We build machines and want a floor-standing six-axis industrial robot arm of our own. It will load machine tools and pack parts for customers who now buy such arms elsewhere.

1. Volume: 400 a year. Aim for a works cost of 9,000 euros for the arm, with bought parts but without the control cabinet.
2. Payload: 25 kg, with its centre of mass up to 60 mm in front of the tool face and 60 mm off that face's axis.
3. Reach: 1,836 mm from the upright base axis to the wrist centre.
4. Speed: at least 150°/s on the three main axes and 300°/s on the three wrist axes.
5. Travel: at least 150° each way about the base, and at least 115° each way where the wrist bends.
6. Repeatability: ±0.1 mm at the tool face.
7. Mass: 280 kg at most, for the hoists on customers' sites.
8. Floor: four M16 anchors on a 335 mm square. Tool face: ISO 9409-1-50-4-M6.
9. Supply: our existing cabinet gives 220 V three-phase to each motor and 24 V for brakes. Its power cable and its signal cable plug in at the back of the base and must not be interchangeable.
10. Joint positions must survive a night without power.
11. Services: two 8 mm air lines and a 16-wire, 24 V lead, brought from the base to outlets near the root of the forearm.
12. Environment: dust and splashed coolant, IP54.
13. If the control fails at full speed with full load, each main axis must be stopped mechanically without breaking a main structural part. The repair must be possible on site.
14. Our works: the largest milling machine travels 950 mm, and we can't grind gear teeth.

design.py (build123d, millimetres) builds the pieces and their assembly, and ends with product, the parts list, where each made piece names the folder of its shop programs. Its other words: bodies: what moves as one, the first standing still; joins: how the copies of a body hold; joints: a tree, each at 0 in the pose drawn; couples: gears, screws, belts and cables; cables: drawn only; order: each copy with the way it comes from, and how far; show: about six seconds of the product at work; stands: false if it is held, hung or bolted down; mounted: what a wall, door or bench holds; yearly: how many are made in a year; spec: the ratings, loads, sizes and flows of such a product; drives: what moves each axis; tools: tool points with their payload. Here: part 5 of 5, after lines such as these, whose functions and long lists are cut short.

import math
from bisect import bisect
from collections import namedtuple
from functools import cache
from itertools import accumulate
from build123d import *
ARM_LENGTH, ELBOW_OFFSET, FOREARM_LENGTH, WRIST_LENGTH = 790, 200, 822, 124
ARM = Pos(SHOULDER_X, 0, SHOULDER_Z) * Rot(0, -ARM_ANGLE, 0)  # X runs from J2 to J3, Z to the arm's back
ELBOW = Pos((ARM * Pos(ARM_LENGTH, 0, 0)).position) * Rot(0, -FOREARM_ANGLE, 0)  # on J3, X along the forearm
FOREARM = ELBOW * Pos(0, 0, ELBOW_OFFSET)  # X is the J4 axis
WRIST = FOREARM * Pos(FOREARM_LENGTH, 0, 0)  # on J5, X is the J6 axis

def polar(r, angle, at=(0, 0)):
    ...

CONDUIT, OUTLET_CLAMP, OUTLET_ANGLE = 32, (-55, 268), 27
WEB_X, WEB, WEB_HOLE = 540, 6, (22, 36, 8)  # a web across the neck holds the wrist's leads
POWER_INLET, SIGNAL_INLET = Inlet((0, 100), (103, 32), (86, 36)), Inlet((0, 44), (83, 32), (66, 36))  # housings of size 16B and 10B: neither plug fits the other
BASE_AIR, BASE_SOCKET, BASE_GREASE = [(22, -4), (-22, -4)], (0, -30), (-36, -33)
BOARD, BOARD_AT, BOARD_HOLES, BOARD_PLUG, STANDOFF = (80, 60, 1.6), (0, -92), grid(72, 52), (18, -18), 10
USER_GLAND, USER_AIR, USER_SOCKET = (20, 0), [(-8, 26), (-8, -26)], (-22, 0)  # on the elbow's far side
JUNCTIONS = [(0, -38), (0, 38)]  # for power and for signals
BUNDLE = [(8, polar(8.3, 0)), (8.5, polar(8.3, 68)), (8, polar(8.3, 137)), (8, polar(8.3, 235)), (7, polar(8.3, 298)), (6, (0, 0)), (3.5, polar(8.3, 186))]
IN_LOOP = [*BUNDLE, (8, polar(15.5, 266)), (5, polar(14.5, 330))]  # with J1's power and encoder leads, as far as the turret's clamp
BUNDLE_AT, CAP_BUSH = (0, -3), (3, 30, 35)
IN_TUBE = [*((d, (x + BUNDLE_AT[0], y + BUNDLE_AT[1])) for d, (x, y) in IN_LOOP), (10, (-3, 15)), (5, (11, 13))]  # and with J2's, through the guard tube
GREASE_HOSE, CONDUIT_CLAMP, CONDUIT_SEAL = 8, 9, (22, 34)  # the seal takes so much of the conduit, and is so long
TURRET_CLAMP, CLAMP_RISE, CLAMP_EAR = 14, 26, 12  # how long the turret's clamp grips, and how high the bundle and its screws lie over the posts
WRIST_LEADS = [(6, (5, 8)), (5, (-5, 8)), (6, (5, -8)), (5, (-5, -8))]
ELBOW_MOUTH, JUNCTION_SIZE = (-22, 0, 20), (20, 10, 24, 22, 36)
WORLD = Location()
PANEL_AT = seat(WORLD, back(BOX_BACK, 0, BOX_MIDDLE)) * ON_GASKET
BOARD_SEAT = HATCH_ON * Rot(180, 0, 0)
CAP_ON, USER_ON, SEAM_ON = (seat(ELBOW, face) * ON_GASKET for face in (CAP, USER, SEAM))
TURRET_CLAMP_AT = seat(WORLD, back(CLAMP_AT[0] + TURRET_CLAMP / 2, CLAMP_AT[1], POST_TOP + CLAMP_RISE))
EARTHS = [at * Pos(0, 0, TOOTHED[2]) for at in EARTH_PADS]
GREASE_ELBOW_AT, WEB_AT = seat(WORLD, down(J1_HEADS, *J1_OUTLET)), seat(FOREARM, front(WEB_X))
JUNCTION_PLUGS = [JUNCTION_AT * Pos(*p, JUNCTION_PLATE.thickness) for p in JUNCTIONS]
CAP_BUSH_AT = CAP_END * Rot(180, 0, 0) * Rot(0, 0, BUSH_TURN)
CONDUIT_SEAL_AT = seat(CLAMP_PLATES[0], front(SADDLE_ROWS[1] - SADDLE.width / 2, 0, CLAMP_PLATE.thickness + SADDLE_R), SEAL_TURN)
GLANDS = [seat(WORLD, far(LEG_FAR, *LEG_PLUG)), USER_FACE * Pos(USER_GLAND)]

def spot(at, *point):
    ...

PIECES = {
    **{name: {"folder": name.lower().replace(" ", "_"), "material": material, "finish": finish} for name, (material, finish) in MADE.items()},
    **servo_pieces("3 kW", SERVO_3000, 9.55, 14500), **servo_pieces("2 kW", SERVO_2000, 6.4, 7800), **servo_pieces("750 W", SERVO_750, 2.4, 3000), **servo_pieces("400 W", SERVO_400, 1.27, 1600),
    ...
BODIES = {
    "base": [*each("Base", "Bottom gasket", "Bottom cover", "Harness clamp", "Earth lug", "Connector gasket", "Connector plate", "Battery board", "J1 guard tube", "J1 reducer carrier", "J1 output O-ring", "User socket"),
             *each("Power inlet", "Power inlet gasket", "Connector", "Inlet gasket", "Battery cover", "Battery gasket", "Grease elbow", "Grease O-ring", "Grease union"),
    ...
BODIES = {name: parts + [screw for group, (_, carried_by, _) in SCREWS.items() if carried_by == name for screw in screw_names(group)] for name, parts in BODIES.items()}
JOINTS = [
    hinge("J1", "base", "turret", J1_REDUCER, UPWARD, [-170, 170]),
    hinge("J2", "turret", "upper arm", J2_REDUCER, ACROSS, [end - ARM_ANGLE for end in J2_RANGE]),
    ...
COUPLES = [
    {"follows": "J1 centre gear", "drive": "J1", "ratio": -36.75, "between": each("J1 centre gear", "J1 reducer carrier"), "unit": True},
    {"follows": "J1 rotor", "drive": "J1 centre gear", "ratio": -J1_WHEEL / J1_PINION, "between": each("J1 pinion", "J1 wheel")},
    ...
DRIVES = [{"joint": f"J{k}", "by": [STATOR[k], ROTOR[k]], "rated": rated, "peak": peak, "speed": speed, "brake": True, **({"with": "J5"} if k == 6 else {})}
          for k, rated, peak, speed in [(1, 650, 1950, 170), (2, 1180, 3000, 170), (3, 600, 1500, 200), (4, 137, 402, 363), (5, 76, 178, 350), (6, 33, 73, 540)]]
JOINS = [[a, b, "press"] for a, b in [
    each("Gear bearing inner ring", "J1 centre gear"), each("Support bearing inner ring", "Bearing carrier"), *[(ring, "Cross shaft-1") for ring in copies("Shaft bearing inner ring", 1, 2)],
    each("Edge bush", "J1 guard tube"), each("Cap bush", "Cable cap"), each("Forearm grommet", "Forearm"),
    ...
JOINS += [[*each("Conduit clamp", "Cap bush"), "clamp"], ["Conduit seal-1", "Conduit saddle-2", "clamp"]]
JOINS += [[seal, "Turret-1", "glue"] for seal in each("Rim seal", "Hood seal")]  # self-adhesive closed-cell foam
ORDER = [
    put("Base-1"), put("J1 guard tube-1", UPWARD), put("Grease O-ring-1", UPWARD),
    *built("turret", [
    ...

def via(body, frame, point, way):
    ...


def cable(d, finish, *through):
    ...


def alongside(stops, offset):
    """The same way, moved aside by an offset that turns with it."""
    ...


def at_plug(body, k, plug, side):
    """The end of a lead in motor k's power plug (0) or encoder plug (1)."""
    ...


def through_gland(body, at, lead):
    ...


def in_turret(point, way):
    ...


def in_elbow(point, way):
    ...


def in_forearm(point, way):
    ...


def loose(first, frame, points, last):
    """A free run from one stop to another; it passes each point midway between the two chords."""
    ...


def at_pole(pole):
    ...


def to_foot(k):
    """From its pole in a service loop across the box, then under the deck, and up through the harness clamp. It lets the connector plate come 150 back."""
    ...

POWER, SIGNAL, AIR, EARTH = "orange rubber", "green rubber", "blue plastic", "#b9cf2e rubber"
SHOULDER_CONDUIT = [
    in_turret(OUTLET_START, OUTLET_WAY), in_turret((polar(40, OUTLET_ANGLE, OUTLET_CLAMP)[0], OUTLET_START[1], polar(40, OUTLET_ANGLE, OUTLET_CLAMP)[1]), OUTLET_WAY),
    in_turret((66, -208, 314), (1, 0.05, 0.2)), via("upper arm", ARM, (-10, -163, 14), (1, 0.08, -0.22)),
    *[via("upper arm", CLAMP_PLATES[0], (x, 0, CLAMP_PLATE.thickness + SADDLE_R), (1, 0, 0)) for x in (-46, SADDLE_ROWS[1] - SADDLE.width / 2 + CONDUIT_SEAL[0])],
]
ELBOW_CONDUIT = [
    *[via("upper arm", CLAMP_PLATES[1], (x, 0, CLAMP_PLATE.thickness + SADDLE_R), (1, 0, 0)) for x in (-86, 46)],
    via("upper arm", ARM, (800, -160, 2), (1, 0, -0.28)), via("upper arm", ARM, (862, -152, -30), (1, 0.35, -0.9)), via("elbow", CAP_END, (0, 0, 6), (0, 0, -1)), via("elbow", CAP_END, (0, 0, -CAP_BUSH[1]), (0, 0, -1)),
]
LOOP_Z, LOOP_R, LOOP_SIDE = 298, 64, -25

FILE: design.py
J1_LOOP = [
    in_turret((*BUNDLE_AT, LOOP_Z), (0, 0, 1)), in_turret((*polar(LOOP_R, LOOP_SIDE, BUNDLE_AT), LOOP_Z + LOOP_R), (*polar(1, LOOP_SIDE), 0)), in_turret((*polar(2 * LOOP_R, LOOP_SIDE, BUNDLE_AT), LOOP_Z), (0, 0, -1)),
    in_turret((64, -100, 232), (-1, -0.5, 0)), *(via("turret", TURRET_CLAMP_AT, (0, 0, z), (0, 0, 1)) for z in (0, TURRET_CLAMP)),
]
INTO_CONDUIT = in_turret((-106, -158, 254), (0, -1, 0))
OUT_OF_SEAL = via("upper arm", CONDUIT_SEAL_AT, (0, 0, CONDUIT_SEAL[1]), (0, 0, 1))


def at_user(point, depth):
    return [via("elbow", USER_ON, (*point, depth), (0, 0, 1))]


def to_j3(plug):
    return [*through_gland("elbow", GLANDS[1], plug), at_plug("elbow", 3, plug, -1)]


def at_junction(plug, side, z):
    return via("elbow", JUNCTION_PLUGS[plug], (4 * side, 0, z), (0, 0, 1))


def behind_junction(plug, x, y, way):
    return via("elbow", JUNCTION_PLUGS[plug], (x, y, -JUNCTION_SIZE[1]), (0, 0, way))


def pole_of(inlet, x, y):
    return (inlet.at[0] + x, inlet.at[1] + y, -15)


# For each lead in the guard tube: its pole behind the connector plate, the points of its service loop, and the side from which it comes to the harness clamp.
SERVICE_LOOPS = [
    (pole_of(POWER_INLET, 8, -9), [(-218, 53, 70), (-170, -56, 30), (-126, -101, 27), (-22, -140, 27), (51, -90, 21)], 323),  # J3 power
    (pole_of(POWER_INLET, 20, 8), [(-246, 88, 102), (-217, -9, 102), (-195, -43, 68), (-160, -36, 32), (-67, 52, 24)], 120),  # power trunk
    ((*BASE_AIR[0], -3), [(-275, -10, 105), (-214, -69, 136), (-182, -68, 116), (-178, 18, 40), (-136, 36, 20)], 159),  # air
    ((*BASE_AIR[1], -3), [(-222, 19, 95), (-223, 54, 118), (-250, 75, 102), (-252, 60, 63), (-118, -25, 30)], 206),  # air
    (pole_of(SIGNAL_INLET, 14, -6), [(-230, 7, 118), (-231, -82, 110), (-208, -88, 52), (-135, -48, 35), (-40, -59, 13)], 250),  # encoder trunk
    ((*BASE_SOCKET, -5), [(-232, 66, 92), (-228, 89, 55), (-219, 69, 25), (-184, 27, 26), (-140, 6, 33)], 177),  # user lead
    (pole_of(POWER_INLET, -38, 8), [(-283, -4, 44), (-268, -7, 72), (-250, 7, 78), (-226, 15, 66), (-173, -18, 27)], 207),  # the arm's earth
    (pole_of(POWER_INLET, -6, 8), [(-209, 71, 96), (-201, -17, 113), (-198, -57, 92), (-176, -77, 56), (-121, -67, 21)], 209),  # J1 power
    (pole_of(SIGNAL_INLET, 0, 6), [(-207, 70, 80), (-158, 77, 36), (-138, 57, 15), (-119, -34, 20), (-59, -95, 28)], 262),  # J1 encoder
    (pole_of(POWER_INLET, -22, -6), [(-194, 44, 85), (-202, -2, 127), (-253, 4, 121), (-239, 45, 66), (-121, 50, 21)], 161),  # J2 power
    (pole_of(SIGNAL_INLET, -14, -6), [(-214, 33, 72), (-187, 47, 67), (-151, 90, 42), (-105, 110, 26), (56, 137, 17)], 28),  # J2 encoder
]
GREASE_LOOP = [(-263, -20, 41), (-185, 90, 28), (-129, 84, 32), (-83, -31, 32)]
EARTH_LOOP = [(-214, 94, 137), (-193, 97, 128), (-186, 101, 110), (-194, 105, 92)]
BATTERY_LOOP = [(-202, -60, 114), (-181, -12, 125), (-200, 26, 124)]
# The leads of the bundle: colour, their way through the elbow, and where they end.
ARM_WAYS = [
    [(109, -99, 196), (109, -46, 193), (103, -17, 189)], [(115, -107, 197), (103, -82, 218), (55, -46, 230)], [(119, -91, 187), (118, -56, 203), (91, 11, 218)],
    [(105, -62, 211), (110, -27, 220), (115, 65, 206)], [(97, -98, 196), (86, -50, 217), (49, 24, 230)], [(117, -97, 193), (124, -77, 205), (120, -17, 223)],
]
ARM_LEADS = [(POWER, to_j3(0)), (POWER, [behind_junction(0, 4, 0, 1)]), *((AIR, at_user(p, -3)) for p in USER_AIR), (SIGNAL, [behind_junction(1, 4, -2, 1)]), ("grey rubber", at_user(USER_SOCKET, -5))]
# What branches off the trunks in the elbow: J4's power lead, and the encoder leads of J4 and J3.
BRANCH_WAYS = [[(60, -61, 210), (51, -61, 180)], [(42, 37, 206), (11, 32, 175)], [(49, 47, 219), (85, 66, 192)]]
BRANCHES = [(6, POWER, behind_junction(0, -5, 0, -1), [at_plug("elbow", 4, 0, 1)]), (5, SIGNAL, behind_junction(1, -5, -3, -1), [at_plug("elbow", 4, 1, -1)]), (5, SIGNAL, behind_junction(1, -2, 5, -1), to_j3(1))]
# J1's leads go on from the turret's clamp to their plugs. J2's hang free from the guard tube to the gland in the leg, which is as long a way.
J1_WAYS = [[(-132, -103, 285), (-139, -77, 301)], [(-121, -72, 309), (-128, -52, 328)]]
J2_WAYS = [([(23, 12, 354), (172, -2, 353), (247, 9, 364)], [in_turret((284, 200, 398), (0.2, 1, 0.35))]), ([(25, 25, 346), (86, 36, 366), (243, 1, 372)], [in_turret((276, 245, 426), (0.2, 1, 0.35))])]
# From the wrist's grommet to the plugs of J5 and J6: power above the motors, signals below, and all of it between the cheeks.
WRIST_WAYS = [[(569, -10, 9), (612, -23, 33), (636, -31, 34)], [(610, -24, -32), (629, -29, -34), (645, -33, -32)], [(604, 36, 22)], [(604, 36, -22)]]


def in_bundle(k, *stops):
    return [*to_foot(k), *alongside([*J1_LOOP, *stops], (*IN_LOOP[k][1], 0))]


def up_the_arm(k, *stops):
    return in_bundle(k, INTO_CONDUIT, *SHOULDER_CONDUIT, OUT_OF_SEAL, *stops)


def arm_lead(k, finish, rest):
    d, (x, y) = BUNDLE[k]
    way = up_the_arm(k, via("upper arm", ARM, (410, -150, 44), (1, 0, 0.04)), *ELBOW_CONDUIT[:-1])  # in a bow, which takes up what slides
    into, out = (via("elbow", CAP_BUSH_AT, (x, y, z), (0, 0, 1)) for z in (CAP_BUSH[1] - 1, CAP_BUSH[2] + 1))
    return cable(d, finish, *way, into, *loose(out, ELBOW, ARM_WAYS[k], rest[0]), *rest[1:])


def j1_lead(plug):
    k = len(BUNDLE) + plug
    *way, out = in_bundle(k)
    return cable(IN_TUBE[k][0], (POWER, SIGNAL)[plug], *way, *loose(out, WORLD, J1_WAYS[plug], at_plug("turret", 1, plug, 1)))


def j2_lead(plug):
    k, (inside, outside), (into, out) = len(IN_LOOP) + plug, J2_WAYS[plug], through_gland("turret", GLANDS[0], plug)
    d, hole = IN_TUBE[k]
    return cable(d, (POWER, SIGNAL)[plug], *to_foot(k), *loose(in_turret((*hole, LOOP_Z), (0, 0, 1)), WORLD, inside, into), out, *outside, at_plug("turret", 2, plug, 1))


def wrist_lead(k):
    """From its junction round a loop and through J4 to the forearm's grommet: two thirds of a metre, which take J4's twist."""
    (d, hole), plug, side = WRIST_LEADS[k], k % 2, k // 2 * 2 - 1
    lane = (-5 + 10 * plug, 2 + 4 * side)
    loop = [in_elbow((-44, (JUNCTIONS[plug][1] + lane[0]) / 2, ELBOW_OFFSET + 15 + 4 * side), (0, 33 - 66 * plug, -26)), via("elbow", FOREARM, (-21, *lane), (1, 0, 0)), via("elbow", FOREARM, (134, *lane), (1, 0, 0))]
    into, out = (via("forearm", WEB_AT, (*hole, z), (0, 0, 1)) for z in (-3, WEB + 5))
    to_plug = loose(out, FOREARM, WRIST_WAYS[k], at_plug("forearm", 5 + k // 2, plug, side))
    return cable(d, SIGNAL if plug else POWER, at_junction(plug, side, JUNCTION_SIZE[-1]), *loop, in_forearm((270, *lane), (1, 0, 0)), into, *to_plug)


def at_lug(body, at):
    return [via(body, at, (x, 0, 2.8), (-1, 0, 0)) for x in (22, 12)]


CABLES = [
    *[cable(CONDUIT, "#45464a rubber", *way) for way in (SHOULDER_CONDUIT, ELBOW_CONDUIT)],
    *[arm_lead(k, *lead) for k, lead in enumerate(ARM_LEADS)],
    cable(BUNDLE[-1][0], EARTH, *up_the_arm(len(BUNDLE) - 1), via("upper arm", ARM, (254, -134, 6), (0, 1, 0)), *at_lug("upper arm", EARTHS[1])),
    *[lead(plug) for lead in (j1_lead, j2_lead) for plug in (0, 1)],
    *[cable(d, finish, *loose(start, ELBOW, way, rest[0]), *rest[1:]) for (d, finish, start, rest), way in zip(BRANCHES, BRANCH_WAYS)],
    *[wrist_lead(k) for k in range(len(WRIST_LEADS))],
    cable(4, EARTH, *loose(at_pole(pole_of(POWER_INLET, 38, 0)), WORLD, EARTH_LOOP, at_lug("base", EARTHS[0])[0]), at_lug("base", EARTHS[0])[1]),
    # The battery's lead lies in a loop, so that its cover comes off with the board still plugged in.
    cable(5, "red rubber", *loose(via("base", BOARD_SEAT, (*BOARD_PLUG, STANDOFF + BOARD[2]), (0, 0, 1)), WORLD, BATTERY_LOOP, via("base", PANEL_AT, pole_of(SIGNAL_INLET, 26, 0), (0, 0, 1)))),
    cable(GREASE_HOSE, "white plastic", *loose(at_pole((*BASE_GREASE, -3)), WORLD, GREASE_LOOP, via("base", GREASE_ELBOW_AT, ELBOW_MOUTH, (1, 0, 0)))),
]

product = {
    "name": "Six-axis handling robot, 25 kg, 1836 mm",
    "yearly": 400,
    "pieces": PIECES,
    "bodies": BODIES,
    "joins": JOINS,
    "joints": JOINTS,
    "couples": COUPLES,
    "drives": DRIVES,
    "tools": [{"on": "Tool flange-1", "at": spot(WRIST, WRIST_LENGTH, 0, 0), "payload_kg": 25}],
    "cables": CABLES,
    "order": ORDER,
    "show": [
        {"move": {"J1": -50, "J2": -50, "J3": 25, "J5": -60}, "seconds": 1.2},
        {"move": {"J2": -70, "J3": 5, "J5": -40, "J6": 90}, "seconds": 0.7},
        {"move": {"J2": -35, "J3": 45, "J5": -100}, "seconds": 0.8},
        {"move": {"J1": 125, "J4": 180, "J5": 100, "J6": -270}, "seconds": 1.7},
        {"move": {"J2": -70, "J3": 5, "J5": 40}, "seconds": 0.7},
        {"move": {"J1": 0, "J2": 0, "J3": 0, "J4": 0, "J5": 0, "J6": 0}, "seconds": 1.4},
    ],
    "stands": False,
    "mounted": ["Base-1"],
    "spec": {"grams": 250000, "volts": 220, "ip": 54, "mates": [["Tool flange-1", "PCD 50"], ["Base-1", "holes 335"]]},
}
